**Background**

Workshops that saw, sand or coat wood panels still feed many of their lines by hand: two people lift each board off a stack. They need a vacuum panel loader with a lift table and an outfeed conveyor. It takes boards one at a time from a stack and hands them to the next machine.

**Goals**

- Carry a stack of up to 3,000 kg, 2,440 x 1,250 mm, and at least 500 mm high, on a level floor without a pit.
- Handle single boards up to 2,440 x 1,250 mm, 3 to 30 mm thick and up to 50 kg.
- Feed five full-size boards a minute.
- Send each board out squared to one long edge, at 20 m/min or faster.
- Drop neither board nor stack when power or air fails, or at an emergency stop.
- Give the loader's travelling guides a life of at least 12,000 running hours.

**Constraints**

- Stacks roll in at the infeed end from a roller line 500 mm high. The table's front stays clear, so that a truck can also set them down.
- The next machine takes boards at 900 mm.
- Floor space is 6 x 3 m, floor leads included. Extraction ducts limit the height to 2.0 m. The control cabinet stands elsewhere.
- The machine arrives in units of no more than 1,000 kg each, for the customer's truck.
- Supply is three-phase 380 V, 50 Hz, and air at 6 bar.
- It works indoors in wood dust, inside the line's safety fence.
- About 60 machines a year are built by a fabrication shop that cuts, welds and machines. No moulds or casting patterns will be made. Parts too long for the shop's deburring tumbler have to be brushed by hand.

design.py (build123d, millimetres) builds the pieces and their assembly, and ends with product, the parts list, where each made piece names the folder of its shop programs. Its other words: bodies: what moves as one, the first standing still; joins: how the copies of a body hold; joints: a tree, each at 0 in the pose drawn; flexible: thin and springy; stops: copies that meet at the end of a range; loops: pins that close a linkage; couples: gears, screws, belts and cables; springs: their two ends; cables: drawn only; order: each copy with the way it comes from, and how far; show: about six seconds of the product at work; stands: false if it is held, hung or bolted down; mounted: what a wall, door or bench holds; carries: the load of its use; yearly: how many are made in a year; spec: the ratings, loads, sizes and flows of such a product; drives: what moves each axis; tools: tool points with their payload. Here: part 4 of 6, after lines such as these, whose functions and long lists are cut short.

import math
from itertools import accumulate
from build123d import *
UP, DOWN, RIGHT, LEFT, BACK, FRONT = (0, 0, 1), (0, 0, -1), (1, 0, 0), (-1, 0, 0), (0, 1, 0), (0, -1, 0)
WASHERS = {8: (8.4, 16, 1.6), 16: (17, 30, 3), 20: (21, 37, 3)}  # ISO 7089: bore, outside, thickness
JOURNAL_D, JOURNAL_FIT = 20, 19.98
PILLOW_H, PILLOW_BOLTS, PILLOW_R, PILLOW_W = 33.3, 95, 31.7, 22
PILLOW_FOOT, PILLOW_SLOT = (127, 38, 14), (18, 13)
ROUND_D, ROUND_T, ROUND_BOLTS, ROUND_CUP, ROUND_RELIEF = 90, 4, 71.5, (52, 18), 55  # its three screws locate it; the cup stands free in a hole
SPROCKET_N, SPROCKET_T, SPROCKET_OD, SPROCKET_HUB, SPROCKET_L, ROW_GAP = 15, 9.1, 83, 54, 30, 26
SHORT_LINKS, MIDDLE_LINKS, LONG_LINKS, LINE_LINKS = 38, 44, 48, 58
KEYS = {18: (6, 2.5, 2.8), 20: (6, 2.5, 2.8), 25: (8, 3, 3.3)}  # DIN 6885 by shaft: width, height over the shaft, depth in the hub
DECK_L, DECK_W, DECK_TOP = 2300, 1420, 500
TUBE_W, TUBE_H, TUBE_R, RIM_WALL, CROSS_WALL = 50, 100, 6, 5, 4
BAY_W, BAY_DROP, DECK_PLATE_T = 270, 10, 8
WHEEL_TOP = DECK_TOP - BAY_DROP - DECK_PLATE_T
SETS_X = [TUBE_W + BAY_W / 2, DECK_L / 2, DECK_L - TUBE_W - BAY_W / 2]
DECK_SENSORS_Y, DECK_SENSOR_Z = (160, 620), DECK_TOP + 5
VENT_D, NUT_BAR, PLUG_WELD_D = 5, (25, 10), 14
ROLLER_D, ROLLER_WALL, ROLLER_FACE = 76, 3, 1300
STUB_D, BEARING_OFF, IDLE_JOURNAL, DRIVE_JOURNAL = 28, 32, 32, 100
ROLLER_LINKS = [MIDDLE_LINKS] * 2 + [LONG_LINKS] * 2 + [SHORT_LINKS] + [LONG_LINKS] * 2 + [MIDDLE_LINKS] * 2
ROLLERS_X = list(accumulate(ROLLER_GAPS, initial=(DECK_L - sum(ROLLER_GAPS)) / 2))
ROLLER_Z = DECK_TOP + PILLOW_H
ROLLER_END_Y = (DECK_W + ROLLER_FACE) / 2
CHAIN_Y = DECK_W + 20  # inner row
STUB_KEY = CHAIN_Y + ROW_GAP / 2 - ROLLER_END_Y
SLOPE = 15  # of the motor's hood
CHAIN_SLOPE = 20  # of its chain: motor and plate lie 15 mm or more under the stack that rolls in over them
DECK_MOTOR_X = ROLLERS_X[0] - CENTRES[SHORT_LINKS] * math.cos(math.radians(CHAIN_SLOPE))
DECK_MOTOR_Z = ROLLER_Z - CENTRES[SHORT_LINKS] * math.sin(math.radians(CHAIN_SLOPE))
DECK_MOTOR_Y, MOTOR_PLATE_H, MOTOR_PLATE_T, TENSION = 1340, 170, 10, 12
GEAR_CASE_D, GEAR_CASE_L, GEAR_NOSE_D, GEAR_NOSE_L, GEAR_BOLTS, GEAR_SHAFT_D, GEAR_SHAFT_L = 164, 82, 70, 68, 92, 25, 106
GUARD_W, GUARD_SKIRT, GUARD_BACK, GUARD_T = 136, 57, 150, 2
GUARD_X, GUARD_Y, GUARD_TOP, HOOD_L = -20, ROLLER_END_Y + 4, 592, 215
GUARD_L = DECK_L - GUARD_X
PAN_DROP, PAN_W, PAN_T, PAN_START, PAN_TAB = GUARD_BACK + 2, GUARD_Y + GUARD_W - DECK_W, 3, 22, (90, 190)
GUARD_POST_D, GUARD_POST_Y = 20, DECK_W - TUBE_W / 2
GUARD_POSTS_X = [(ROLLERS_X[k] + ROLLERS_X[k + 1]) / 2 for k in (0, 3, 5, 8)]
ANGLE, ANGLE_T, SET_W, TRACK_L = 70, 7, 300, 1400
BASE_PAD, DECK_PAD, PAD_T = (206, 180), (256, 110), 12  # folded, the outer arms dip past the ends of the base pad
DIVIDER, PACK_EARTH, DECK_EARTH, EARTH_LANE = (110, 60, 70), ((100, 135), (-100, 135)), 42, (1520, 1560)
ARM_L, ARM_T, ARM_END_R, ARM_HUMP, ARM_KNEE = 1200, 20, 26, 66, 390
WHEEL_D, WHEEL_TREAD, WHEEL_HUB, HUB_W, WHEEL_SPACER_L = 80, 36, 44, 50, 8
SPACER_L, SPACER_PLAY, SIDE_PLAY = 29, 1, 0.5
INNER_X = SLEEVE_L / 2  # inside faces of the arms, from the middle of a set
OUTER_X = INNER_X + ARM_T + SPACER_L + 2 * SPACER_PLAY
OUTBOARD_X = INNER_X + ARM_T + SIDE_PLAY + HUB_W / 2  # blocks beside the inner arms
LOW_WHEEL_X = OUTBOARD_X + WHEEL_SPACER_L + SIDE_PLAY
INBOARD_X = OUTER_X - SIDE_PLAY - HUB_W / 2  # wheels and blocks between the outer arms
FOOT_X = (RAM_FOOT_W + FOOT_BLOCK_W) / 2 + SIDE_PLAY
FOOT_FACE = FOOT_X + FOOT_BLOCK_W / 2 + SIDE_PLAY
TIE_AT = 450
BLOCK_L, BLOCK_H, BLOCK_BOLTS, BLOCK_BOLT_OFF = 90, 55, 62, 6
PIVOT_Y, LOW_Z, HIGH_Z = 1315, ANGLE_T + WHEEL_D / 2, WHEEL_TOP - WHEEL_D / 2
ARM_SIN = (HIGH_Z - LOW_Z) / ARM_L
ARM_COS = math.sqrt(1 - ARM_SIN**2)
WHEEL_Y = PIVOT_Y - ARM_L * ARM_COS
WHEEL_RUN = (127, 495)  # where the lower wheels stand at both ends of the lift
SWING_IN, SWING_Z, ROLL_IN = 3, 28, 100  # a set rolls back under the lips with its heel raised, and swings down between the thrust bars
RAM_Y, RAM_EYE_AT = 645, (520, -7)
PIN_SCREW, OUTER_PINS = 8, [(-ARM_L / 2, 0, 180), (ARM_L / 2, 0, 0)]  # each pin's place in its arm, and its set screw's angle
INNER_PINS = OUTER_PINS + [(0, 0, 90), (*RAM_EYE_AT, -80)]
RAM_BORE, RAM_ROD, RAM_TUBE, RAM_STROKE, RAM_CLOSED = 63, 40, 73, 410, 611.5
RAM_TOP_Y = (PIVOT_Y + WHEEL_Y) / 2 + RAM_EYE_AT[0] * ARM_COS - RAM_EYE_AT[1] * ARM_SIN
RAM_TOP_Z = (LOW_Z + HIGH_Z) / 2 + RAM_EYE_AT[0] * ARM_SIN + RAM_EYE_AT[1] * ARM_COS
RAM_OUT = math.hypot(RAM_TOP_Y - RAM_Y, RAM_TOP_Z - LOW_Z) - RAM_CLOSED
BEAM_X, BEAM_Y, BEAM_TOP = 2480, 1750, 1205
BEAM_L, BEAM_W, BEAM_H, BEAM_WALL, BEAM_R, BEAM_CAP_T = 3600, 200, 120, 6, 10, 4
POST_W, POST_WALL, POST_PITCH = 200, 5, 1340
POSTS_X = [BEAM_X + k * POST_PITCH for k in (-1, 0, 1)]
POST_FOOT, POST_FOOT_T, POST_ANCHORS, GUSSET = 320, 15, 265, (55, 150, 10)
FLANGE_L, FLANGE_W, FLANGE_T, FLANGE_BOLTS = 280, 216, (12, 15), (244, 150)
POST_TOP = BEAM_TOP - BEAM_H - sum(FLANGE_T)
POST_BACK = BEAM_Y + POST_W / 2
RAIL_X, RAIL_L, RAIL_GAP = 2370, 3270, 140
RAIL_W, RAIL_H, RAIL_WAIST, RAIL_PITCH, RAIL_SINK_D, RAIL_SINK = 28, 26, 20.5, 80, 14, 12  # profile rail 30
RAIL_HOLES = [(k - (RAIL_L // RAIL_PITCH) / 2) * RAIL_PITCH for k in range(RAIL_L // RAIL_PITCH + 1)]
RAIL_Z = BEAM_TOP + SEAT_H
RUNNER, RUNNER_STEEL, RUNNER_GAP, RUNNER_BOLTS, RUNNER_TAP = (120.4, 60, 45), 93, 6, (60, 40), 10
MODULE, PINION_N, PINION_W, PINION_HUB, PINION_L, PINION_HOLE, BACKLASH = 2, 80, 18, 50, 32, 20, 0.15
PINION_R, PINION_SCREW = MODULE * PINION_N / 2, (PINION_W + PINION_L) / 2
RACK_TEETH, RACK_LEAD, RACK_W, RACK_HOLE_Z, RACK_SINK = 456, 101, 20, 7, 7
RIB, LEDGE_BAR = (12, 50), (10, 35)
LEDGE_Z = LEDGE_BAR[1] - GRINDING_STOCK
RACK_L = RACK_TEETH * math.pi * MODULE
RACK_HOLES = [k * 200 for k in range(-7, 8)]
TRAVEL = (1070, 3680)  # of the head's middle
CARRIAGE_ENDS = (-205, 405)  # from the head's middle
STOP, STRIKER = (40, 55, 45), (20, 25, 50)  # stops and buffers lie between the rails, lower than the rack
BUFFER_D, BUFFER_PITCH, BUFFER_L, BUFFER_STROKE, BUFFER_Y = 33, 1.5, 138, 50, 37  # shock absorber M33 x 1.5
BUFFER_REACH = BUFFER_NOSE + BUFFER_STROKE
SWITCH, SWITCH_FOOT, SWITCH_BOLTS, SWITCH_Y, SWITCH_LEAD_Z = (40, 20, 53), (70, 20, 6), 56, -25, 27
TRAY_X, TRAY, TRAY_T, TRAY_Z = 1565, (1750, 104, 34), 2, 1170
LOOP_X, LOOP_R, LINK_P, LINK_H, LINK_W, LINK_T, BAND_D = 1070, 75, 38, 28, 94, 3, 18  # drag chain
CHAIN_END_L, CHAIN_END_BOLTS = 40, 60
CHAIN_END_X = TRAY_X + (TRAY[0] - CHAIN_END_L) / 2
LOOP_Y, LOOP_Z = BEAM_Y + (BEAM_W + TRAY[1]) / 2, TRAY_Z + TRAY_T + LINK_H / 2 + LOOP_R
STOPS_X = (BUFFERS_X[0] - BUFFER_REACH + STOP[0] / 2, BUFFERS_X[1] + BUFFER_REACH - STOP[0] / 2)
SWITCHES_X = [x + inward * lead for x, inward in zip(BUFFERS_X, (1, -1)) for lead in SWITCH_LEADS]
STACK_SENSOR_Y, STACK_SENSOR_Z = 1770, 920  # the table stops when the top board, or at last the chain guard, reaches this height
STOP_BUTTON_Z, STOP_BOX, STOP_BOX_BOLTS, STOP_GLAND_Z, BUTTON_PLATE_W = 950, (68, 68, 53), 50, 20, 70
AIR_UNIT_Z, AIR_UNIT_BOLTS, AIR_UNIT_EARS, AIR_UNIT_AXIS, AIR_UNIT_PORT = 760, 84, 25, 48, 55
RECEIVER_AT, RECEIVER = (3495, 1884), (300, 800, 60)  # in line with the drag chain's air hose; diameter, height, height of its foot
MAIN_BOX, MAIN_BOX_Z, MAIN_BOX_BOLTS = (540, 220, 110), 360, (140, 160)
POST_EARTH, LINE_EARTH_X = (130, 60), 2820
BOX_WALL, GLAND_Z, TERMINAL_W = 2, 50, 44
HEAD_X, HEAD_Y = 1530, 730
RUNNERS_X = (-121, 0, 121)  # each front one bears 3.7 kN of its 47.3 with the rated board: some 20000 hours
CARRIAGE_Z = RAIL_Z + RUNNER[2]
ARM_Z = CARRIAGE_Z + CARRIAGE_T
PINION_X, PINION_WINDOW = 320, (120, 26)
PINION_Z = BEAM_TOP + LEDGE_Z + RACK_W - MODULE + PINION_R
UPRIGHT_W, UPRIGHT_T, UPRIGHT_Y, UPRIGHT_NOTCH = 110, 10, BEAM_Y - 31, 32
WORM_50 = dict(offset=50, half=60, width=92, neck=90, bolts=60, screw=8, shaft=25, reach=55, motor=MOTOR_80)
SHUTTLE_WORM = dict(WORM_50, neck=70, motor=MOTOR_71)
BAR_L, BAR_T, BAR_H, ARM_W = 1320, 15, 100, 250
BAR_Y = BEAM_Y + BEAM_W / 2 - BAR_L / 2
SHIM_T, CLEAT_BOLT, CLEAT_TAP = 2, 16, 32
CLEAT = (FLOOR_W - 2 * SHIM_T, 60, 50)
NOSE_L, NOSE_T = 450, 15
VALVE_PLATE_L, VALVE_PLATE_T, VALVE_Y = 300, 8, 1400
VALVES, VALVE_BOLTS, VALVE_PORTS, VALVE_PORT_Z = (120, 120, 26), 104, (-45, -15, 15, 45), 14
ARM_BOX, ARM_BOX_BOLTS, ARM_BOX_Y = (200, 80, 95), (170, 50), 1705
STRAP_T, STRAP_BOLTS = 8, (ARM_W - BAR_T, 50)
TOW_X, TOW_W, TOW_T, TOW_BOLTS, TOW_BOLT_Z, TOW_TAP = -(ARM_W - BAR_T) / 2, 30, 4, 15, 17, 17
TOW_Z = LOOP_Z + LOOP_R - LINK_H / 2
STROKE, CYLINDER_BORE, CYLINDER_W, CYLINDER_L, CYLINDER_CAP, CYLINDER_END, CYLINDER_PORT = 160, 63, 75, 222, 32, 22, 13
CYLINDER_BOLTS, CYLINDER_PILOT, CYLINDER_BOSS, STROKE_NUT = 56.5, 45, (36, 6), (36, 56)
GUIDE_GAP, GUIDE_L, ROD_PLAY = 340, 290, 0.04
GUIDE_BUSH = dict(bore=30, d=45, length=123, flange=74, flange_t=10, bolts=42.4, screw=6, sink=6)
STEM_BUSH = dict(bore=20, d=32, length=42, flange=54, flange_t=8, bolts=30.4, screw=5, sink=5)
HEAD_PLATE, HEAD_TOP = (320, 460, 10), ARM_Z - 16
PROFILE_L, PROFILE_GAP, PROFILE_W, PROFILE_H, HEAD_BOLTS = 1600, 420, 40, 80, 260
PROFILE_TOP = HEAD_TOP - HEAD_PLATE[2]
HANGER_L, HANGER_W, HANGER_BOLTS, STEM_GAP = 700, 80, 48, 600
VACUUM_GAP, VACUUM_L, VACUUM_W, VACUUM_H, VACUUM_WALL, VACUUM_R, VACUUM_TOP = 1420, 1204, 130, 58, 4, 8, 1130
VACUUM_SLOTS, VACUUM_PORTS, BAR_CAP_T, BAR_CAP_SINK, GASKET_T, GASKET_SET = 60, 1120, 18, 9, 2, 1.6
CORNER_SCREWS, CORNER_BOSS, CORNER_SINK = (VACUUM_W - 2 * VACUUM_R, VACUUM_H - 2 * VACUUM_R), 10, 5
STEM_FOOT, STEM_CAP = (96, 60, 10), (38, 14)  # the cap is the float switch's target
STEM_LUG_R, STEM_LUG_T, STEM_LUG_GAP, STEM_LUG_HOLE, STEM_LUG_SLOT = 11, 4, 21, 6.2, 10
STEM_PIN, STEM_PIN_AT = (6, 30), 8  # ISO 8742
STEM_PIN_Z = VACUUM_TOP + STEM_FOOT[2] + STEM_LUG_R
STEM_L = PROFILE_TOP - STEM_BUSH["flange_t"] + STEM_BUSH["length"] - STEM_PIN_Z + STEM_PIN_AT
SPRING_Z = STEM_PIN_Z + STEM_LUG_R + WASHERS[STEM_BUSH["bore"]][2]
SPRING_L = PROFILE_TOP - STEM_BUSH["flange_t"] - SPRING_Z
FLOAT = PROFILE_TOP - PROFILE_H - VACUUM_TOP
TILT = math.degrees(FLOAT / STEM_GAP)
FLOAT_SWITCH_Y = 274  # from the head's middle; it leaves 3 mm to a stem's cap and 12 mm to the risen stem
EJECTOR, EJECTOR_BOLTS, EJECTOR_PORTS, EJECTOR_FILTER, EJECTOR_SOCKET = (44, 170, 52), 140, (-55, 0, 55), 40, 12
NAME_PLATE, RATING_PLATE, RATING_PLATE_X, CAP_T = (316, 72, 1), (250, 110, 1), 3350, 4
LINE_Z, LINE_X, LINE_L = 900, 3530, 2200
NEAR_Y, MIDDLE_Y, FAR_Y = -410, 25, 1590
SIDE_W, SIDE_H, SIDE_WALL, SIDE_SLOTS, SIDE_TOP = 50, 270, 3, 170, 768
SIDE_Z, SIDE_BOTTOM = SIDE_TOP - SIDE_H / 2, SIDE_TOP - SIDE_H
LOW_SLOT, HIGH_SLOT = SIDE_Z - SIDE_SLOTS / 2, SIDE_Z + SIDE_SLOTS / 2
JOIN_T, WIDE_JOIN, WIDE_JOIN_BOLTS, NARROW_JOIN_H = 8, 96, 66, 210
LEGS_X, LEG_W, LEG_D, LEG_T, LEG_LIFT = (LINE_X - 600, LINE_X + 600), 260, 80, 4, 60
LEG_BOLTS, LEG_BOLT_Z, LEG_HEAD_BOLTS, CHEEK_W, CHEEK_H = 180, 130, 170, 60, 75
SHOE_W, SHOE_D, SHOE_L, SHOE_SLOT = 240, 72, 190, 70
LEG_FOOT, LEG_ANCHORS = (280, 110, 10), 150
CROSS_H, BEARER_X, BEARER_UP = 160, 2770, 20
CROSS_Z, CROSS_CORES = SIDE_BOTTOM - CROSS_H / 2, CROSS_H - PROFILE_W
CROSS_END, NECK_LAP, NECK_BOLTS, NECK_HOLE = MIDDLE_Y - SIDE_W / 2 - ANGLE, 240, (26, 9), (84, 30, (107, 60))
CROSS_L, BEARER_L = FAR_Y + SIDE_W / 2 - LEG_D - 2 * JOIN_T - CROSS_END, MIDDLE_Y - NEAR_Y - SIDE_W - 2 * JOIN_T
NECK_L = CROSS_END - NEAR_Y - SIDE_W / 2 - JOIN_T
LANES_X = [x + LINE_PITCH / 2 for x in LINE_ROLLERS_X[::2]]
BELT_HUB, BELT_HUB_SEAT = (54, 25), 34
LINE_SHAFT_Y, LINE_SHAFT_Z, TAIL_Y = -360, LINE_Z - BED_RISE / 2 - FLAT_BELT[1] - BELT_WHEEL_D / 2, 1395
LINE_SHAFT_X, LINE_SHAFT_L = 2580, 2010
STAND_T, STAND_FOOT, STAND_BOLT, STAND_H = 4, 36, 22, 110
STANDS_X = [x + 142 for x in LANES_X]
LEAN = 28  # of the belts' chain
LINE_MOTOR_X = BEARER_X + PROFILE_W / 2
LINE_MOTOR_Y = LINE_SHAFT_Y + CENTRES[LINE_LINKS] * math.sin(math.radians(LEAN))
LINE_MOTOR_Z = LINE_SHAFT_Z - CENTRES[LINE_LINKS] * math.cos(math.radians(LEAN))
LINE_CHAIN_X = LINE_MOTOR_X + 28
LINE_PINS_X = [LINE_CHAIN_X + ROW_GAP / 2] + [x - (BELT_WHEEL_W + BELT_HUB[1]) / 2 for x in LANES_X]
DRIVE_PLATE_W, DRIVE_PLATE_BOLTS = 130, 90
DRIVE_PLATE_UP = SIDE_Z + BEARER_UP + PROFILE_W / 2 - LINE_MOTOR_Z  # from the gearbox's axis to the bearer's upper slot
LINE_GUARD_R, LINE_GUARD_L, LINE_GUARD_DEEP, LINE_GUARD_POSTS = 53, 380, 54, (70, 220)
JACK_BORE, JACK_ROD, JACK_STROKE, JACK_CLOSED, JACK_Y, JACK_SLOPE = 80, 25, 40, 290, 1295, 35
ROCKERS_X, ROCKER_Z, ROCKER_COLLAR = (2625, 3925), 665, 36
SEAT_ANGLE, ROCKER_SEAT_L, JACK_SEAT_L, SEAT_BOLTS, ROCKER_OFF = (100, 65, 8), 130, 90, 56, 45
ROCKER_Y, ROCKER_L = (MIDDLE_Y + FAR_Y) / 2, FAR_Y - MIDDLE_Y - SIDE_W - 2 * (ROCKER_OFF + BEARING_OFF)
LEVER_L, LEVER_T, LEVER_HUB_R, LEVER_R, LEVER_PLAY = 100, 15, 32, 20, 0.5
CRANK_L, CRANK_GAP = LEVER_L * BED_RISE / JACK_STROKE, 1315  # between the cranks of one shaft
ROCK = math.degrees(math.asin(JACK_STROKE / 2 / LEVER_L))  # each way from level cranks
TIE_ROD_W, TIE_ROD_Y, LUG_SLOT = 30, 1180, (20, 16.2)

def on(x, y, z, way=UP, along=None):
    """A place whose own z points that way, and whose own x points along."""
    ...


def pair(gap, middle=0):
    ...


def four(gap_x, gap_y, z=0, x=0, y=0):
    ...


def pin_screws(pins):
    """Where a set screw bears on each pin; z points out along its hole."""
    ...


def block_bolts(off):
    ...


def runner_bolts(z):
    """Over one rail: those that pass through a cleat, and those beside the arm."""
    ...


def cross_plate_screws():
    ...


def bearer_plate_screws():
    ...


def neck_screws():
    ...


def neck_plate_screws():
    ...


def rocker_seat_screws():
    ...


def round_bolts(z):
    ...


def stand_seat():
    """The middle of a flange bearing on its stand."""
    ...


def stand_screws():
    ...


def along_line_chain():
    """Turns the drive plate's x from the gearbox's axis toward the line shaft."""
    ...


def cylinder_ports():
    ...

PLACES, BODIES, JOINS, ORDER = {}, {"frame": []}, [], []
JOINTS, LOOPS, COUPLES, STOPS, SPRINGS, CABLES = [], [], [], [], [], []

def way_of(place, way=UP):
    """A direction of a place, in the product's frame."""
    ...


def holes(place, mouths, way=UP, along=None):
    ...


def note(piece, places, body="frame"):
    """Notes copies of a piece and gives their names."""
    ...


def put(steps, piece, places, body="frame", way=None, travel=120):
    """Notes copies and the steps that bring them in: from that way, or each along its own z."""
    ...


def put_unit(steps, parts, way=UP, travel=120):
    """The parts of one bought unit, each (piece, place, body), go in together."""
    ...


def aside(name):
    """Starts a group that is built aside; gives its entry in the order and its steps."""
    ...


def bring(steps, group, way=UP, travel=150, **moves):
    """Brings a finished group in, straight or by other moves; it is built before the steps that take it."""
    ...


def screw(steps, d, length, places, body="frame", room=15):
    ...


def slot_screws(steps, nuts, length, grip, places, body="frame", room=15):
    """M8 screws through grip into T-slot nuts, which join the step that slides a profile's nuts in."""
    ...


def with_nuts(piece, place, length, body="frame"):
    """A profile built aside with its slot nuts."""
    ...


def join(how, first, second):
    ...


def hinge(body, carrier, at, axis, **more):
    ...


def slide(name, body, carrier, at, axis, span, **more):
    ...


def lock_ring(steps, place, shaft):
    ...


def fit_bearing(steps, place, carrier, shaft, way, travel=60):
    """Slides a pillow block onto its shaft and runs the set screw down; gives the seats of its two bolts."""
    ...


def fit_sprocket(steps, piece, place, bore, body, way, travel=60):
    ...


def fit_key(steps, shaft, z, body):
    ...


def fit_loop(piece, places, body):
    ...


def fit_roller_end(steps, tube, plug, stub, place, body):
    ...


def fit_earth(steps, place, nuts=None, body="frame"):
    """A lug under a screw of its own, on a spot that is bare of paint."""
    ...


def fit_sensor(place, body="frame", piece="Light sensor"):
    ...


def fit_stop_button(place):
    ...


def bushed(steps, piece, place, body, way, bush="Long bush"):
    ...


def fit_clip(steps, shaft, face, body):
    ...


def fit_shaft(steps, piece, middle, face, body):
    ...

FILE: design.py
def lay_scissors(n, x):
    """One set: the outer frame pivots on the base, the inner one under the deck; gives the seats of the deck's screws."""
    outer, inner, barrel, rod = (f"{name} {n}" for name in ("outer arms", "inner arms", "ram barrel", "ram rod"))
    rising, falling = (0, ARM_COS, ARM_SIN), (0, ARM_COS, -ARM_SIN)
    middle = Vector(x, (PIVOT_Y + WHEEL_Y) / 2, (LOW_Z + HIGH_Z) / 2)
    base_pivot, deck_pivot, low_axle, high_axle = (x, PIVOT_Y, LOW_Z), (x, PIVOT_Y, HIGH_Z), (x, WHEEL_Y, LOW_Z), (x, WHEEL_Y, HIGH_Z)
    foot, eye = Vector(x, RAM_Y, LOW_Z), Vector(x, RAM_TOP_Y, RAM_TOP_Z)
    outer_frame, inner_frame = on(*middle, RIGHT, falling), on(*middle, RIGHT, rising)

    outer_group, steps = aside("outer frame")
    arms = put(steps, "Outer arm", [outer_frame * Pos(0, 0, -OUTER_X - ARM_T)], outer)
    ties = put(steps, "Arm tie", [outer_frame * Pos(u, 0, 0) for u in pair(2 * TIE_AT)], outer)
    arms += put(steps, "Outer arm", [outer_frame * Pos(0, 0, OUTER_X)], outer)
    join("weld", arms, ties)
    for arm, z in zip(arms, pair(2 * OUTER_X + ARM_T)):
        join("press", put(steps, "Short bush", [outer_frame * Pos(0, 0, z)], outer, travel=40), [arm])

    inner_group, steps = aside("inner frame")
    arms = put(steps, "Inner arm", [inner_frame * Pos(0, 0, -INNER_X - ARM_T)], inner)
    sleeves = put(steps, "Arm sleeve", [inner_frame * Pos(u, 0, 0) for u in (-ARM_L / 2, 0, ARM_L / 2)], inner)
    join("weld", arms + put(steps, "Inner arm", [inner_frame * Pos(0, 0, INNER_X)], inner), sleeves)

    group, steps = aside("scissors")
    bring(steps, outer_group)
    bring(steps, inner_group, rising, ARM_L)
    put(steps, "Arm spacer", [inner_frame * Pos(0, 0, z) for z in pair(INNER_X + ARM_T + OUTER_X)], inner, UP)
    fit_shaft(steps, "Scissor shaft", middle, OUTER_X + ARM_T, inner)
    hinge(outer, "frame", base_pivot, RIGHT)
    hinge(inner, outer, middle, RIGHT)
    if n == 1:
        hinge("deck", inner, deck_pivot, RIGHT)
    else:
        LOOPS.append({"between": ["deck", inner], "at": deck_pivot, "axis": RIGHT})

    ram = on(*foot, tuple(eye - foot), RIGHT)
    put_unit(steps, [("Ram barrel", ram, barrel), ("Ram rod", ram * Pos(0, 0, RAM_OUT), rod)], way_of(ram, DOWN), RAM_CLOSED + 150)
    fit_shaft(steps, "Ram pin", eye, INNER_X + ARM_T, inner)
    hinge(barrel, "frame", foot, RIGHT)
    slide("lift" if n == 1 else rod, rod, barrel, foot, way_of(ram), [-RAM_OUT, RAM_STROKE - RAM_OUT])
    LOOPS.append({"between": [rod, inner], "at": list(eye), "axis": RIGHT})

    foot_blocks, low_blocks = ([on(x - side * off, y, LOW_Z, (side, 0, 0), (0, side, 0)) for side in (1, -1)] for off, y in ((FOOT_X, RAM_Y), (INBOARD_X, PIVOT_Y)))
    high_blocks = [on(x + side * OUTBOARD_X, PIVOT_Y, HIGH_Z, (-side, 0, 0), (0, side, 0)) for side in (-1, 1)]
    for beside_foot, place in zip(foot_blocks, low_blocks):
        bushed(steps, "Foot block", beside_foot, "frame", DOWN, "Foot bush")
        bushed(steps, "Pivot block", place, "frame", DOWN)
    fit_shaft(steps, "Foot pin", foot, FOOT_FACE, barrel)
    fit_shaft(steps, "Scissor shaft", base_pivot, OUTER_X + ARM_T, outer)
    axles = [("Scissor shaft", deck_pivot, OUTER_X + ARM_T), ("Wheel shaft", low_axle, LOW_WHEEL_X + HUB_W / 2)]
    shafts = [put(steps, piece, [on(*at, RIGHT)], inner, travel=SET_W) for piece, at, _ in axles]
    for side, out, place in zip((-1, 1), (LEFT, RIGHT), high_blocks):
        low, high = (f"{level} wheel {n}{'ab'[side > 0]}" for level in ("lower", "upper"))
        low_at, high_at = (x + side * LOW_WHEEL_X, WHEEL_Y, LOW_Z), (x + side * INBOARD_X, WHEEL_Y, HIGH_Z)
        bushed(steps, "Pivot block", place, "deck", out)
        put(steps, "Wheel spacer", [on(*low_at, out) * Pos(0, 0, -(HUB_W + WHEEL_SPACER_L) / 2 - SIDE_PLAY)], inner)
        bushed(steps, "Track wheel", on(*low_at, out), low, out)
        bushed(steps, "Track wheel", on(*high_at, (-side, 0, 0)), high, UP)
        for shaft, (_, (_, y, z), face) in zip(shafts, axles):
            fit_clip(steps, shaft, on(x + side * face, y, z, out), inner)
        for wheel, track, axle, at in ((low, "frame", inner, low_at), (high, "deck", outer, high_at)):
            if side > 0 and (n == 1 or track == "frame"):
                slide(wheel, wheel, track, at, BACK, {"slide": [y - WHEEL_Y for y in WHEEL_RUN]}, type="turn-slide", about=RIGHT, lifts_off=track == "deck")
                LOOPS.append({"between": [wheel, axle], "at": at, "axis": RIGHT})
            else:
                hinge(wheel, axle, at, RIGHT)
    put(steps, "Arm sleeve", [on(*high_axle, RIGHT)], outer, UP)
    fit_shaft(steps, "Scissor shaft", high_axle, OUTER_X + ARM_T, outer)
    for piece, pins, body in (("Inner arm", INNER_PINS, inner), ("Outer arm", OUTER_PINS, outer)):
        put(steps, "Set screw M8x10", [arm * tip * Pos(0, 0, 10) for arm in PLACES[piece][-2:] for tip in pin_screws(pins)], body, travel=45)

    bring(ORDER, group, path=[(0, -ROLL_IN, 0), (0, 0, 150)], turn={"at": (x, WHEEL_Y, SWING_Z), "axis": RIGHT, "angle": SWING_IN})
    for blocks, off, travel in ((foot_blocks, 0, DECK_TOP), (low_blocks, BLOCK_BOLT_OFF, 170)):
        put(ORDER, "Screw M10x65", [seat for place in blocks for seat in holes(place, block_bolts(off), BACK)], travel=travel)
    return [seat for place in high_blocks for seat in holes(place, block_bolts(BLOCK_BOLT_OFF), BACK)]


def lay_deck(pivot_screws):
    """The frame is MIG-welded and the guard TIG-welded; one chain loop leads from each roller to the next."""
    z = DECK_TOP - TUBE_H / 2
    seat, guard = on(DECK_MOTOR_X, DECK_MOTOR_Y, DECK_MOTOR_Z, BACK, LEFT), on(GUARD_X, GUARD_Y, GUARD_TOP, DOWN, LEFT)
    drive, hood = seat * Rot(0, 0, -SLOPE), guard * Rot(0, -SLOPE, 0)
    group, steps = aside("deck frame")
    sides = put(steps, "Deck side", [on(DECK_L / 2, DECK_W - TUBE_W / 2, z, UP, LEFT)], "deck")
    kinds = ["Deck end", "Deck sensor tube"] + ["Deck cross tube"] * 3 + ["Deck end"]
    across = [u for x in SETS_X for u in pair(BAY_W + TUBE_W, x)]
    tubes = [put(steps, kind, [on(x, DECK_W / 2, z, UP, BACK)], "deck")[0] for kind, x in zip(kinds, across)]
    sides += put(steps, "Deck side", [on(DECK_L / 2, TUBE_W / 2, z)], "deck")
    join("weld", sides, tubes)
    for side, place in zip(sides, PLACES["Deck side"]):
        y = place.position.Y
        join("weld", put(steps, "Deck nut bar", [place * Pos(0, 0, TUBE_H / 2 - RIM_WALL - NUT_BAR[1])], "deck", RIGHT, DECK_L), [side])
        join("weld", put(steps, "Deck side cap", [on(x, y, z, way) for x, way in ((CAP_T, LEFT), (DECK_L - CAP_T, RIGHT))], "deck"), [side])
    for k, x in enumerate(SETS_X):
        plate = put(steps, "Deck plate", [on(x, DECK_W / 2, WHEEL_TOP)], "deck")
        join("weld", plate, tubes[2 * k : 2 * k + 2] + put(steps, "Deck pad", [on(x, PIVOT_Y, WHEEL_TOP, DOWN)], "deck"))
    motor_plate = put(steps, "Deck motor plate", [seat], "deck", LEFT)
    join("weld", motor_plate, tubes[:1] + put(steps, "Hood pan", [hood * Pos(0, 0, PAN_DROP)], "deck", BACK))
    join("weld", put(steps, "Chain pan", [on(GUARD_X + PAN_START, DECK_W, GUARD_TOP - PAN_DROP - PAN_T)], "deck", BACK), sides[:1])
    join("weld", put(steps, "Guard post", [on(x, GUARD_POST_Y, DECK_TOP) for x in GUARD_POSTS_X], "deck"), sides[:1])
    fit_earth(steps, on(SETS_X[1], PIVOT_Y - DECK_EARTH, WHEEL_TOP - PAD_T, DOWN, FRONT), body="deck")
    bring(ORDER, group)
    put(ORDER, "Screw M10x65", pivot_screws, "deck", travel=170)
    for y in DECK_SENSORS_Y:
        fit_sensor(on(across[1] + TUBE_W / 2, y, DECK_SENSOR_Z, RIGHT, FRONT), "deck")
    fit_sensor(on(DECK_L, DECK_W / 2, DECK_SENSOR_Z, RIGHT, FRONT), "deck")  # it halts the rollers when the stack has arrived

    gap = way_of(Rot(0, -180 / SPROCKET_N, 0))
    put_unit(ORDER, [("Deck gearmotor", drive, "deck"), ("Deck gearmotor shaft", on(*drive.position, BACK, gap), "deck drive")], FRONT)
    screw(ORDER, 8, 20, holes(drive, four(GEAR_BOLTS, GEAR_BOLTS, MOTOR_PLATE_T)), "deck")
    driver = fit_sprocket(ORDER, "Motor sprocket", on(DECK_MOTOR_X, CHAIN_Y, DECK_MOTOR_Z, FRONT, gap), GEAR_SHAFT_D, "deck drive", BACK)
    hinge("deck drive", "deck", drive.position, BACK)

    before, chain, loop = "deck drive", "Motor chain", on(ROLLERS_X[0], CHAIN_Y, ROLLER_Z, FRONT, way_of(Rot(0, -CHAIN_SLOPE, 0), LEFT))
    for k, x in enumerate(ROLLERS_X):
        body, axis = f"deck roller {k + 1}", on(x, DECK_W / 2, ROLLER_Z, BACK, UP) * Rot(0, 0, k % 2 * 180 / SPROCKET_N)
        near, far = axis * on(0, 0, -ROLLER_FACE / 2, DOWN), axis * Pos(0, 0, ROLLER_FACE / 2)
        group, steps = aside("deck roller")
        tube = put(steps, "Deck roller tube", [axis], body)
        fit_roller_end(steps, tube, "Deck roller plug", "Idle stub", near, body)
        fit_roller_end(steps, tube, "Deck roller plug", "Drive stub", far, body)
        seats = fit_bearing(steps, on(x, DECK_W - ROLLER_END_Y - BEARING_OFF, ROLLER_Z, BACK, LEFT), "deck", body, FRONT)
        seats += fit_bearing(steps, on(x, ROLLER_END_Y + BEARING_OFF, ROLLER_Z, FRONT), "deck", body, BACK, 130)
        fit_key(steps, far, STUB_KEY, body)
        wheel = fit_sprocket(steps, "Twin sprocket", far * Pos(0, 0, CHAIN_Y - ROLLER_END_Y), JOURNAL_D, body, BACK)
        bring(ORDER, group)
        put(ORDER, "Flange bolt M10x30", seats, "deck", travel=60)
        hinge(body, "deck", axis.position, BACK)
        COUPLES.append({"follows": body, "drive": before, "between": [wheel, driver], "belt": fit_loop(chain, [loop], "deck")})
        if k < len(ROLLER_LINKS):
            before, driver, chain = body, wheel, f"Chain {ROLLER_LINKS[k]}"
            loop = on(x, CHAIN_Y, ROLLER_Z, BACK) if k % 2 else on(x, CHAIN_Y + ROW_GAP, ROLLER_Z, FRONT)

    group, steps = aside("guard")
    run, slope = put(steps, "Chain guard", [guard], "deck"), put(steps, "Motor hood", [hood], "deck", LEFT)
    join("weld", run, slope + put(steps, "Guard end", [guard * on(-GUARD_L, GUARD_W / 2, GUARD_BACK / 2, LEFT)], "deck"))
    join("weld", slope, put(steps, "Guard end", [hood * on(HOOD_L, GUARD_W / 2, GUARD_BACK / 2, RIGHT)], "deck"))
    bring(ORDER, group)
    screw(ORDER, 8, 12, [on(x, GUARD_POST_Y, GUARD_TOP) for x in GUARD_POSTS_X], "deck")


def fit_box(name, place, size, bolts, d, body):
    put_unit(ORDER, [(f"{name} box", place, body), (f"{name} terminals", place * Pos(0, 0, BOX_WALL), body)], way_of(place))
    put(ORDER, f"Screw M{d}x12", holes(place, four(*bolts, BOX_WALL)), body, travel=size[2] + 20)
    put(ORDER, f"{name} box lid", [place * Pos(0, 0, size[2])], body)


def lay_gantry():
    """Posts and beam are MIG-welded, and screwed together at their flanges."""
    for x, piece in zip(POSTS_X, ("First post", "Middle post", "Last post")):
        group, steps = aside("post")
        foot = put(steps, "Post foot", [on(x, BEAM_Y, 0)])
        tube = put(steps, piece, [on(x, BEAM_Y, 0, BACK, UP)], way=UP)
        ribs = [on(x, BEAM_Y, POST_FOOT_T, UP, along) * on(GUSSET[2] / 2, POST_W / 2, 0, LEFT, UP) for along in (LEFT, RIGHT)]
        join("weld", put(steps, "Post gusset", ribs), foot + tube)
        join("weld", foot + put(steps, "Post flange", [on(x, BEAM_Y, POST_TOP)]), tube)
        bring(ORDER, group)

    z = BEAM_TOP - BEAM_H / 2
    rack = on(HEAD_X + PINION_X - (RACK_LEAD + 0.5) * math.pi * MODULE + RACK_L / 2, BEAM_Y, BEAM_TOP + LEDGE_Z)
    group, steps = aside("beam")
    beam = put(steps, "Beam", [on(BEAM_X, BEAM_Y, z)])
    join("weld", put(steps, "Beam flange", [on(x, BEAM_Y, BEAM_TOP - BEAM_H, DOWN) for x in POSTS_X]), beam)
    join("weld", put(steps, "Beam cap", [on(x, BEAM_Y, z, way) for x, way in zip(pair(BEAM_L, BEAM_X), (LEFT, RIGHT))]), beam)
    join("weld", put(steps, "Rack rib", [rack * Pos(0, (RACK_W + RIB[0]) / 2, -LEDGE_Z)]), beam)
    join("weld", put(steps, "Rack ledge", [rack * Pos(0, (RACK_W - LEDGE_BAR[0]) / 2, -LEDGE_Z)]), beam)
    join("weld", put(steps, "End stop", [on(x, BEAM_Y + BUFFER_Y, BEAM_TOP) for x in STOPS_X]), beam)
    join("weld", put(steps, "Rail seat", [on(RAIL_X, y, BEAM_TOP) for y in pair(RAIL_GAP, BEAM_Y)]), beam)
    join("weld", put(steps, "Chain tray", [on(TRAY_X, BEAM_Y + BEAM_W / 2, TRAY_Z)], way=BACK), beam)
    bring(ORDER, group)
    screw(ORDER, 12, 25, [on(*mouth, DOWN) for x in POSTS_X for mouth in four(*FLANGE_BOLTS, POST_TOP, x, BEAM_Y)])

    put(ORDER, "Rack", [rack])
    screw(ORDER, 6, 25, holes(rack, [(x, RACK_SINK - RACK_W / 2, RACK_HOLE_Z) for x in RACK_HOLES], FRONT))
    rails = [on(RAIL_X, y, RAIL_Z) for y in pair(RAIL_GAP, BEAM_Y)]
    put(ORDER, "Rail", rails)
    screw(ORDER, 8, 25, [seat for rail in rails for seat in holes(rail, [(x, 0, RAIL_H - RAIL_SINK) for x in RAIL_HOLES])])
    for x in RUNNERS_X:
        runners = note("Runner", [on(HEAD_X + x, y, RAIL_Z) for y in pair(RAIL_GAP, BEAM_Y)], "carriage")
        ORDER.append({"put": runners, "path": [(RAIL_X + RAIL_L / 2 + RUNNER_STEEL - HEAD_X - x, 0, 0), (0, 0, 100)]})
    for x in SWITCHES_X:
        switch = on(x, BEAM_Y + SWITCH_Y, BEAM_TOP)
        put(ORDER, "Proximity switch", [switch])
        put(ORDER, "Screw M5x12", holes(switch, [(u, 0, SWITCH_FOOT[2]) for u in pair(SWITCH_BOLTS)]))
    for n, (x, inward, end) in enumerate(zip(STOPS_X, (RIGHT, LEFT), TRAVEL), 1):
        seat = on(x, BEAM_Y + BUFFER_Y, BEAM_TOP + STOP[2] / 2, inward) * Pos(0, 0, -STOP[0] / 2)
        _, rod = put_unit(ORDER, [("Buffer", seat, "frame"), ("Buffer rod", seat, "frame")], way_of(seat, DOWN), BUFFER_REACH + 20)
        STOPS.append({"joint": "shuttle", "at": end - HEAD_X, "between": [f"Striker-{n}", rod]})

    fit_sensor(on(POSTS_X[0] + POST_W / 2, STACK_SENSOR_Y, STACK_SENSOR_Z, RIGHT, DOWN), piece="Stack sensor")
    fit_earth(ORDER, on(POSTS_X[1], BEAM_Y, POST_FOOT_T) * Pos(*POST_EARTH))
    fit_stop_button(on(POSTS_X[0], POST_BACK, STOP_BUTTON_Z, BACK, LEFT))
    air = on(POSTS_X[1], POST_BACK, AIR_UNIT_Z, BACK, LEFT)
    put(ORDER, "Air receiver", [on(*RECEIVER_AT, 0)], way=BACK)
    put(ORDER, "Air unit", [air])
    screw(ORDER, 5, 12, holes(air, [(x, AIR_UNIT_EARS, 3) for x in pair(AIR_UNIT_BOLTS)]))
    fit_box("Main", on(POSTS_X[1], POST_BACK, MAIN_BOX_Z, BACK, LEFT), MAIN_BOX, MAIN_BOX_BOLTS, 5, "frame")


def fit_ball_bush(steps, piece, size, length, places, body):
    put(steps, piece, places, body, DOWN)
    mouths = four(size["bolts"], size["bolts"], size["sink"] - size["flange_t"])
    screw(steps, size["screw"], length, [seat for place in places for seat in holes(place, mouths, DOWN)], body)


def fit_chain_end(place, sheet, body):
    put(ORDER, "Drag chain end", [place], body, travel=40)
    screw(ORDER, 6, 16, holes(place, [(0, y, LINK_T) for y in pair(CHAIN_END_BOLTS)]), body)
    put(ORDER, "Lock nut M6", holes(place, [(0, y, -sheet) for y in pair(CHAIN_END_BOLTS)], DOWN), body, travel=20)


def lay_carriage():
    """Carriage and arm are MIG-welded; the gear motor's brake holds the pinion in the rack."""
    body, plate = "carriage", on(HEAD_X, BEAM_Y, CARRIAGE_Z)
    drive = on(HEAD_X + PINION_X, UPRIGHT_Y, PINION_Z, BACK, LEFT)
    group, steps = aside("carriage")
    sole = put(steps, "Carriage plate", [plate], body)
    join("weld", put(steps, "Gearbox upright", [drive], body, UP), sole)
    strikers = [(end - math.copysign(STRIKER[0] / 2, end), BUFFER_Y, 0) for end in CARRIAGE_ENDS]
    join("weld", put(steps, "Striker", holes(plate, strikers, DOWN), body), sole)
    bring(ORDER, group)
    cleats = [on(HEAD_X, y, ARM_Z) for y in pair(RAIL_GAP, BEAM_Y)]
    put(ORDER, "Arm cleat", cleats, body)
    for length, mouths in ((75, runner_bolts(CLEAT[2])[0]), (25, runner_bolts(0)[1])):
        seats = [seat for cleat in cleats for seat in holes(cleat, mouths)]
        put(ORDER, "Washer M8", seats, body, travel=20)
        screw(ORDER, 8, length, [seat * Pos(0, 0, WASHERS[8][2]) for seat in seats], body)
    slide("shuttle", body, "frame", plate.position, RIGHT, [end - HEAD_X for end in TRAVEL])

    cylinder, valves = on(HEAD_X, HEAD_Y, ARM_Z + NOSE_T), on(HEAD_X, VALVE_Y, ARM_Z + VALVE_PLATE_T)
    left, right = (on(x, BAR_Y, ARM_Z, UP, BACK) for x in pair(ARM_W - BAR_T, HEAD_X))
    group, steps = aside("arm")
    bars = put(steps, "Arm bar", [left], body)
    floors = put(steps, "Nose plate", [on(HEAD_X, HEAD_Y, ARM_Z)], body) + put(steps, "Valve plate", [on(HEAD_X, VALVE_Y, ARM_Z)], body)
    join("weld", bars + put(steps, "Arm bar", [right], body), floors)
    fit_ball_bush(steps, "Guide bush", GUIDE_BUSH, 16, [on(HEAD_X, y, ARM_Z) for y in pair(GUIDE_GAP, HEAD_Y)], body)
    put_unit(steps, [("Air cylinder", cylinder, body), ("Air cylinder rod", cylinder, "head")])
    screw(steps, 8, 30, holes(cylinder, four(CYLINDER_BOLTS, CYLINDER_BOLTS, -NOSE_T), DOWN), body)
    put(steps, "Throttle check", holes(cylinder, cylinder_ports(), BACK), body, travel=30)
    put(steps, "Valve island", [valves], body)
    screw(steps, 5, 20, holes(valves, [(x, 0, VALVES[2] / 2) for x in pair(VALVE_BOLTS)]), body)
    bring(ORDER, group)
    ends = [cleat * on(x, 0, CLEAT[2] / 2, way) for cleat in cleats for x, way in zip(pair(CLEAT[0]), (LEFT, RIGHT))]
    put(ORDER, "Arm shim", ends, body, UP)
    screw(ORDER, CLEAT_BOLT, 40, [end * Pos(0, 0, SHIM_T + BAR_T) for end in ends], body)

    wheel, bore = on(HEAD_X + PINION_X, BEAM_Y - PINION_W / 2, PINION_Z, BACK, LEFT), SHUTTLE_WORM["shaft"]
    group, steps = aside("shuttle drive")
    put_unit(steps, [("Shuttle gearmotor", drive, body), ("Shuttle gearmotor shaft", drive, "pinion")])
    pinion = put(steps, "Pinion", [wheel], "pinion")
    put(steps, "Set screw M6x10", holes(wheel, [(bore / 2 + KEYS[bore][1] + 10, 0, PINION_SCREW)], RIGHT), "pinion")
    bring(ORDER, group)
    put(ORDER, "Screw M8x20", holes(drive, four(SHUTTLE_WORM["bolts"], SHUTTLE_WORM["bolts"], UPRIGHT_T)), body)
    hinge("pinion", body, wheel.position, BACK)
    COUPLES.append({"follows": "pinion", "drive": "shuttle", "ratio": math.degrees(1 / PINION_R), "between": [*pinion, "Rack-1"]})

    strap = on(HEAD_X, ARM_BOX_Y, ARM_Z + BAR_H)
    put(ORDER, "Box strap", [strap], body)
    screw(ORDER, 5, 16, holes(strap, four(*STRAP_BOLTS, STRAP_T)), body)
    fit_box("Arm", strap * Pos(0, 0, STRAP_T), ARM_BOX, ARM_BOX_BOLTS, 5, body)
    tow = on(HEAD_X + TOW_X, BEAM_Y + BEAM_W / 2, TOW_Z, DOWN, LEFT)
    put(ORDER, "Tow bracket", [tow], body, BACK)
    screw(ORDER, 6, 16, holes(tow, [(0, TOW_T, z) for z in pair(TOW_BOLTS, TOW_Z - ARM_Z - TOW_BOLT_Z)], BACK), body)
    put(ORDER, "Drag chain", [on(LOOP_X, LOOP_Y, LOOP_Z)], "chain bend")
    fit_chain_end(on(CHAIN_END_X, LOOP_Y, TRAY_Z + TRAY_T), TRAY_T, "frame")
    fit_chain_end(on(HEAD_X + TOW_X, LOOP_Y, TOW_Z), TOW_T, body)
    slide("chain bend", "chain bend", "frame", (LOOP_X, LOOP_Y, TRAY_Z), RIGHT, [(end - HEAD_X) / 2 for end in TRAVEL], lifts_off=True)
    COUPLES.append({"follows": "chain bend", "drive": "shuttle", "ratio": 0.5, "cable": True})


def lay_head():
    body, thick = "head", HEAD_PLATE[2]
    plate = on(HEAD_X, HEAD_Y, PROFILE_TOP)
    group, steps = aside("head")
    put(steps, "Head plate", [plate], body)
    put(steps, "Guide rod", holes(plate, [(0, y, thick) for y in pair(GUIDE_GAP)]), body)
    screw(steps, 12, 25, holes(plate, [(0, y, 0) for y in pair(GUIDE_GAP)], DOWN), body)
    rows, profiles = [], []
    for y in pair(PROFILE_GAP, HEAD_Y):
        own, nuts, name = with_nuts("Head profile", on(HEAD_X, y, PROFILE_TOP - PROFILE_H / 2), PROFILE_L, body)
        bring(steps, own, DOWN)
        slot_screws(steps, nuts, 20, thick, [on(x, y, HEAD_TOP) for x in pair(HEAD_BOLTS, HEAD_X)], body)
        caps = [on(x, y, PROFILE_TOP - PROFILE_H / 2, way) for x, way in zip(pair(PROFILE_L, HEAD_X), (LEFT, RIGHT))]
        put(steps, "Head profile cap", caps, body)
        screw(steps, 8, 20, [seat for cap in caps for seat in holes(cap, [(0, v, CAP_T) for v in pair(PROFILE_W)])], body)
        rows.append((y, nuts))
        profiles.append(name)
    sign = on(HEAD_X, HEAD_Y - (PROFILE_GAP + PROFILE_W) / 2, PROFILE_TOP - PROFILE_H / 2, FRONT)
    join("glue", put(steps, "Name plate", [sign], body), profiles[:1])
    for x in pair(VACUUM_GAP, HEAD_X):
        hanger = on(x, HEAD_Y, PROFILE_TOP)
        own, parts = aside("hanger")
        put(parts, "Hanger", [hanger], body)
        fit_ball_bush(parts, "Stem bush", STEM_BUSH, 12, holes(hanger, [(0, y, 0) for y in pair(STEM_GAP)]), body)
        put(parts, "Ejector", [on(x, HEAD_Y, PROFILE_TOP, UP, RIGHT if x < HEAD_X else LEFT)], body, DOWN)
        screw(parts, 5, 20, holes(hanger, [(0, y, thick) for y in pair(EJECTOR_BOLTS)]), body)
        bring(steps, own)
        for y, nuts in rows:
            slot_screws(steps, nuts, 20, thick, [on(u, y, HEAD_TOP) for u in pair(HANGER_BOLTS, x)], body)
    put(ORDER, "Rod washer", [on(HEAD_X, HEAD_Y, HEAD_TOP)], body, DOWN)
    bring(ORDER, group, DOWN, GUIDE_L + 20)
    put(ORDER, "Rod nut", [on(HEAD_X, HEAD_Y, PROFILE_TOP, DOWN)], body)
    slide("head", body, "carriage", plate.position, UP, [-STROKE, 0])
    STOPS.extend({"joint": "head", "at": end, "between": ["Air cylinder rod-1", "Air cylinder-1"]} for end in (-STROKE, 0))


def fit_stem(steps, nuts, lug, x, y, body, bar):
    """Gives the place of its top."""
    foot, stem = on(x, y, VACUUM_TOP), on(x, y, STEM_PIN_Z - STEM_PIN_AT)
    group, parts = aside("stem foot")
    sole = put(parts, "Stem foot", [foot], bar)
    join("weld", put(parts, lug, [on(u, y, STEM_PIN_Z, RIGHT) for u in pair(STEM_LUG_GAP + STEM_LUG_T, x - STEM_LUG_T / 2)], bar, UP), sole)
    bring(steps, group)
    slot_screws(steps, nuts, 20, STEM_FOOT[2], holes(foot, [(u, 0, STEM_FOOT[2]) for u in pair(VACUUM_SLOTS)], UP, BACK), bar)
    join("press", put(steps, "Stem", [stem], body), put(steps, "Stem pin", [on(x, y, STEM_PIN_Z, RIGHT)], body))
    put(steps, "Stem washer", [on(x, y, STEM_PIN_Z + STEM_LUG_R)], body, travel=STEM_L)
    spring = put(steps, "Stem spring", [on(x, y, SPRING_Z)], body, travel=STEM_L)[0]
    SPRINGS.append({"copy": spring, "from": [body, [x, y, SPRING_Z]], "to": ["head", [x, y, SPRING_Z + SPRING_L]]})
    return stem * Pos(0, 0, STEM_L)


def lay_vacuum_bar(n, x):
    """It is pinned to two sprung stems that hang on their caps; where the sponge lands on a board, it rises and tilts."""
    body, bar = f"bar {n}", on(x, HEAD_Y, VACUUM_TOP - VACUUM_H / 2, UP, BACK)
    group, nuts, name = with_nuts("Vacuum bar", bar, VACUUM_L, body)
    steps = group["steps"]
    ends = [bar * on(u, 0, 0, way) for u, way in zip(pair(VACUUM_L), (LEFT, RIGHT))]
    put(steps, "Bar gasket", ends, body)
    put(steps, "Bar cap", [end * Pos(0, 0, GASKET_SET) for end in ends], body)
    face = GASKET_SET + BAR_CAP_T
    for d, mouths in ((8, [(u, 0, face - BAR_CAP_SINK) for u in pair(VACUUM_SLOTS)]), (4, four(*CORNER_SCREWS, face - CORNER_SINK))):
        put(steps, f"Bright screw M{d}x25", [seat for end in ends for seat in holes(end, mouths)], body, travel=40)
    put(steps, "Air fitting", holes(bar, [(u, 0, VACUUM_H / 2) for u in pair(VACUUM_PORTS)]), body)
    join("glue", put(steps, "Sponge", [bar * on(0, 0, -VACUUM_H / 2, DOWN)], body), [name])
    stems = [f"{end} stem {n}" for end in ("front", "rear")]
    pins = [(x, y, STEM_PIN_Z) for y in pair(STEM_GAP, HEAD_Y)]
    tops = [fit_stem(steps, nuts, lug, x, y, stem, body) for lug, stem, (_, y, _) in zip(("Stem lug", "Slotted lug"), stems, pins)]
    bring(ORDER, group, DOWN)
    for joint, stem, top, bush in zip((f"float {n}", f"rear float {n}"), stems, tops, (2 * n - 1, 2 * n)):
        cap = put(ORDER, "Stem cap", [top], stem)
        screw(ORDER, 8, 25, [top * Pos(0, 0, STEM_CAP[1])], stem)
        slide(joint, stem, "head", top.position, UP, [0, FLOAT], holds_by="load")
        STOPS.append({"joint": joint, "at": 0, "between": [*cap, f"Stem bush-{bush}"]})
    STOPS.append({"joint": f"float {n}", "at": FLOAT, "between": [name, "Head profile-1"]})
    hinge(body, stems[0], pins[0], RIGHT, range=[-TILT / 2, TILT / 2], after={f"float {n}": FLOAT / 2}, holds_by="load")
    LOOPS.append({"between": [body, stems[1]], "at": pins[1], "axis": RIGHT, "type": "slot", "along": BACK})
    fit_sensor(on(x, HEAD_Y + FLOAT_SWITCH_Y, HEAD_TOP, UP, LEFT), "head", "Lift switch")

def fit_leg(base):
    """Gives the seats of the screws under the beam and in its side."""
    group, steps = aside("leg foot")
    foot = put(steps, "Leg foot", [base * Pos(0, LEG_D / 2, 0)])
    join("weld", put(steps, "Leg shoe", [base * on(-SHOE_W / 2, LEG_T, LEG_FOOT[2], BACK, UP)], way=UP), foot)
    bring(ORDER, group)
    group, steps = aside("leg")
    head = put(steps, "Leg head", [base * Pos(0, 0, SIDE_BOTTOM - JOIN_T)])
    leg = put(steps, "Leg", [base * on(-LEG_W / 2, 0, LEG_LIFT, BACK, UP)], way=DOWN)
    join("weld", leg, head)
    if base.position.Y > MIDDLE_Y:
        join("weld", leg, put(steps, "Leg plate", [base * on(0, LEG_D, CROSS_Z, BACK)]))
    join("weld", put(steps, "Leg cheek", [base * on(x, SIDE_W, SIDE_BOTTOM, BACK, LEFT) for x in pair(LEG_HEAD_BOLTS)], way=UP), head)
    bring(ORDER, group, UP, SHOE_L)
    put(ORDER, "Flange bolt M10x25", holes(base, [(x, 0, LEG_BOLT_Z) for x in pair(LEG_BOLTS)], FRONT), travel=30)
    put(ORDER, "Flange nut", holes(base, [(x, 2 * LEG_T, LEG_BOLT_Z) for x in pair(LEG_BOLTS)], BACK))
    under = holes(base, [(x, SIDE_W / 2, SIDE_BOTTOM - JOIN_T) for x in pair(LEG_HEAD_BOLTS)], DOWN)
    return under + holes(base, [(x, SIDE_W + JOIN_T, SIDE_Z - SIDE_SLOTS / 2) for x in pair(LEG_HEAD_BOLTS)], BACK)


def fit_end_plate(steps, plate, screws, end):
    """Screws a plate to the end of a profile; gives the seats of its other screws."""
    put(steps, plate, [end], way=way_of(end, DOWN))
    put(steps, "Countersunk screw", holes(end, screws[1], DOWN))
    return holes(end * Pos(0, 0, JOIN_T), screws[0])


def fit_cross_member(x, nuts):
    plate, neck = on(x, NEAR_Y + SIDE_W / 2, SIDE_Z, BACK, LEFT), on(x + PROFILE_W / 2, CROSS_END - NECK_L, SIDE_BOTTOM, RIGHT)
    group, steps = aside("cross neck")
    join("weld", put(steps, "Neck plate", [plate]), put(steps, "Cross neck", [neck], way=BACK))
    bring(ORDER, group, BACK)
    slot_screws(ORDER, nuts[NEAR_Y], 20, JOIN_T, holes(plate, neck_plate_screws()))
    group, nuts[x], _ = with_nuts("Cross member", on(x, CROSS_END + CROSS_L / 2, CROSS_Z, UP, BACK), CROSS_L)
    seats = fit_end_plate(group["steps"], "Cross plate", cross_plate_screws(), on(x, CROSS_END + CROSS_L + JOIN_T, CROSS_Z, FRONT))
    bring(ORDER, group, LEFT)
    slot_screws(ORDER, nuts[x], 20, JOIN_T, holes(neck, neck_screws()))
    screw(ORDER, 8, 16, seats)


def fit_bearer(nuts):
    middle = (NEAR_Y + MIDDLE_Y) / 2
    group, nuts[BEARER_X], _ = with_nuts("Bearer", on(BEARER_X, middle, SIDE_Z + BEARER_UP, UP, BACK), BEARER_L)
    ends = [on(BEARER_X, y, SIDE_Z, way, along) for y, way, along in zip(pair(BEARER_L + 2 * JOIN_T, middle), (BACK, FRONT), (LEFT, RIGHT))]
    seats = [fit_end_plate(group["steps"], "Bearer plate", bearer_plate_screws(), end) for end in ends]
    bring(ORDER, group, UP, SIDE_H + 20)
    for y, some in zip((NEAR_Y, MIDDLE_Y), seats):
        slot_screws(ORDER, nuts[y], 20, JOIN_T, some)


def lay_conveyor_frame():
    """Gives the steps that slide nuts into each beam (by its y), and into each cross member and the bearer (by its x)."""
    nuts = {}

    def beam(y):
        group, nuts[y], _ = with_nuts("Conveyor beam", on(LINE_X, y, SIDE_Z), LINE_L)
        caps = [on(x, y, SIDE_Z, out) for x, out in zip(pair(LINE_L, LINE_X), (LEFT, RIGHT))]
        put(group["steps"], "Conveyor beam cap", caps)
        for cap, plate in zip(caps, (0, JOIN_T * (y == NEAR_Y))):
            if plate:
                put(group["steps"], "Button plate", [cap * Pos(0, 0, CAP_T)])
            screw(group["steps"], 8, 30 if plate else 20, holes(cap, [(0, v, CAP_T + plate) for v in pair(SIDE_SLOTS)]))
        bring(ORDER, group, UP, SIDE_H + 20)

    for y, side, along in ((NEAR_Y, -1, RIGHT), (FAR_Y, 1, LEFT)):
        seats = [seat for x in LEGS_X for seat in fit_leg(on(x, y + side * SIDE_W / 2, 0, UP, along))]
        beam(y)
        slot_screws(ORDER, nuts[y], 20, JOIN_T, seats, room=CROSS_H)
    for x in LEGS_X:
        fit_cross_member(x, nuts)
    beam(MIDDLE_Y)
    for x in LEGS_X:
        for y, along in zip(pair(SIDE_W, MIDDLE_Y), (LEFT, RIGHT)):
            cleat, at = on(x, y, SIDE_BOTTOM, UP, along), LOW_SLOT - SIDE_BOTTOM
            put(ORDER, "Beam cleat", [cleat])
            slot_screws(ORDER, nuts[x], 18, ANGLE_T, [cleat * on(0, at, ANGLE_T, UP, BACK)])
            slot_screws(ORDER, nuts[MIDDLE_Y], 18, ANGLE_T, [cleat * on(0, ANGLE_T, at, BACK)])
    fit_bearer(nuts)
    return nuts


def fit_pin(steps, shaft, place, body):
    """Drives a spring pin through a hub and its shaft, along the x of the place."""
    join("press", put(steps, "Spring pin", [place * on(0, 0, 0, RIGHT)], body), shaft)


def lay_line_shaft(nuts):
    """It drives the cross belts; gives the names of its wheels."""
    body = "line shaft"
    loop = on(LINE_CHAIN_X, LINE_MOTOR_Y, LINE_MOTOR_Z, RIGHT, way_of(Rot(LEAN, 0, 0)))
    drive = on(LINE_MOTOR_X, LINE_MOTOR_Y, LINE_MOTOR_Z, RIGHT, FRONT)
    output = on(*drive.position, RIGHT, way_of(loop, BACK))
    group, steps = aside("line drive")
    back = drive * along_line_chain() * Pos(0, 0, JOIN_T)
    join("weld", put(steps, "Drive plate", [drive]), put(steps, "Line guard post", [back * Pos(x, 0, 0) for x in LINE_GUARD_POSTS]))
    bring(ORDER, group, UP, LINE_GUARD_L)
    slot_screws(ORDER, nuts[BEARER_X], 20, JOIN_T, holes(drive, [(x, -DRIVE_PLATE_UP, JOIN_T) for x in pair(DRIVE_PLATE_BOLTS)]))
    put_unit(ORDER, [("Line gearmotor", drive, "frame"), ("Line gearmotor shaft", output, "line drive")], LEFT, 450)
    screw(ORDER, 8, 20, holes(drive, four(WORM_50["bolts"], WORM_50["bolts"], JOIN_T)), room=LINE_GUARD_DEEP + GUARD_T)
    driver = fit_sprocket(ORDER, "Motor sprocket", output * Pos(0, 0, LINE_CHAIN_X - LINE_MOTOR_X), GEAR_SHAFT_D, "line drive", RIGHT)
    hinge("line drive", "frame", drive.position, RIGHT)

    def along(x):
        return on(x, LINE_SHAFT_Y, LINE_SHAFT_Z, RIGHT, way_of(loop, FRONT))

    def past_end(x):
        return LINE_SHAFT_X + LINE_SHAFT_L + 100 - x

    group, steps = aside("line shaft")
    bar = put(steps, "Line shaft", [along(LINE_SHAFT_X)], body)
    wheels, seats = [], []
    for x, pin, stand_x in zip(LANES_X, LINE_PINS_X[1:], STANDS_X):
        own, parts = aside("belt wheel")
        hub = put(parts, "Belt wheel hub", [along(pin - BELT_HUB[1] / 2) * Rot(0, 0, 90)], body)
        wheels += put(parts, "Belt wheel", [along(x)], body)
        join("press", hub, wheels[-1:])
        bring(steps, own, RIGHT, past_end(x))
        fit_pin(steps, bar, along(pin), body)

        stand = on(stand_x, NEAR_Y, SIDE_TOP, UP, BACK)
        housing = stand * stand_seat()
        ring = housing * Rot(0, 0, 180)
        own, parts = aside("bearing stand")
        put(parts, "Bearing stand", [stand])
        put_unit(parts, [("Flange housing", housing, "frame"), ("Flange ring", ring, body)], LEFT)
        screw(parts, 8, 20, holes(housing, round_bolts(ROUND_T / 2)))
        put(parts, "Lock nut M8", holes(housing, round_bolts(-ROUND_T / 2 - STAND_T), DOWN), travel=20)
        bring(steps, own, RIGHT, past_end(stand_x))
        lock_ring(steps, ring, body)
        seats += holes(stand, stand_screws(), UP, BACK)
        if x == LANES_X[0]:
            driven = put(steps, "Shaft sprocket", [along(LINE_CHAIN_X)], body, RIGHT, past_end(LINE_CHAIN_X))[0]
            fit_pin(steps, bar, along(LINE_PINS_X[0]), body)
    bring(ORDER, group)
    slot_screws(ORDER, nuts[NEAR_Y], 16, STAND_T, seats)
    hinge(body, "frame", along(LINE_X).position, RIGHT)
    COUPLES.append({"follows": body, "drive": "line drive", "between": [driven, driver], "belt": fit_loop(f"Chain {LINE_LINKS}", [loop], "frame")})

    r, deep = LINE_GUARD_R, LINE_GUARD_DEEP
    guard = back * on(-r, r, deep, DOWN)
    group, steps = aside("line guard")
    join("weld", put(steps, "Line guard", [guard]), put(steps, "Line guard end", [guard * on(0, r, deep / 2, LEFT)]))
    bring(ORDER, group, path=[(deep + GUARD_T, 0, 0), (0, 2 * r, 0), (0, 0, LINE_GUARD_L)])
    screw(ORDER, 8, 12, [back * Pos(x, 0, deep) for x in LINE_GUARD_POSTS])
    return wheels


def bolt_bearing(seats, sheet, body):
    put(ORDER, "Flange bolt M10x35", seats, body, travel=60)
    put(ORDER, "Flange nut", [seat * on(0, 0, -PILLOW_FOOT[2] - sheet, DOWN) for seat in seats], body, travel=25)


def beside(x, y, z, way, along):
    """The place of a lever or lug that lies next to an eye whose middle is there; the eye is on the side that looks that way."""
    return on(x, y, z, way, along) * Pos(0, 0, -1.5 * LEVER_T - LEVER_PLAY)


def fit_shoulder_screw(hole, body):
    put(ORDER, "Shoulder screw", [hole * Pos(0, 0, LEVER_T)], body, travel=50)


def lay_rocker(n, x, nuts):
    """Gives the tapped holes of its two cranks, and those of its levers."""
    body, seats = f"rocker {n}", []
    crank_way, lever_way = way_of(Rot(0, ROCK, 0), RIGHT), way_of(Rot(0, JACK_SLOPE + ROCK, 0))
    levers = [beside(x, TIE_ROD_Y, ROCKER_Z, FRONT, lever_way)]
    if n == 1:
        levers.append(beside(x, JACK_Y, ROCKER_Z, BACK, lever_way))
    cranks = [on(x, y, ROCKER_Z, way, crank_way) for y, way in zip(pair(CRANK_GAP + 2 * LEVER_T, ROCKER_Y), (BACK, FRONT))]
    group, steps = aside("rocker")
    tube = put(steps, "Rocker tube", [on(x, ROCKER_Y, ROCKER_Z, BACK)], body)
    for lever in levers:
        join("weld", put(steps, "Rocker lever", [lever], body, BACK, 350), tube)
    for crank, y, out, along in zip(cranks, pair(ROCKER_L, ROCKER_Y), (FRONT, BACK), (LEFT, RIGHT)):
        end = on(x, y, ROCKER_Z, out, along)
        join("weld", put(steps, "Rocker crank", [crank], body, out) + put(steps, "Rocker stub", [end], body), tube)
        bearing = end * on(0, 0, BEARING_OFF, DOWN)
        seats += fit_bearing(steps, bearing, "frame", body, out)
        bracket = bearing * on(0, -PILLOW_H, -ROCKER_OFF, UP, LEFT)
        put(ORDER, "Rocker bracket", [bracket])
        slot_screws(ORDER, nuts[MIDDLE_Y if out == FRONT else FAR_Y], 20, SEAT_ANGLE[2], holes(bracket, rocker_seat_screws()))
    bring(ORDER, group)
    bolt_bearing(seats, SEAT_ANGLE[2], "frame")
    hinge(body, "frame", (x, ROCKER_Y, ROCKER_Z), FRONT)
    return [crank * Pos(CRANK_L, 0, 0) for crank in cranks], [lever * Pos(LEVER_L, 0, 0) for lever in levers]


def eye_on(hole, along):
    """The place of a plate that turns on the shoulder screw in that hole."""
    return on(*(hole * Pos(0, 0, LEVER_T + LEVER_PLAY)).position, tuple(way_of(hole)), along)
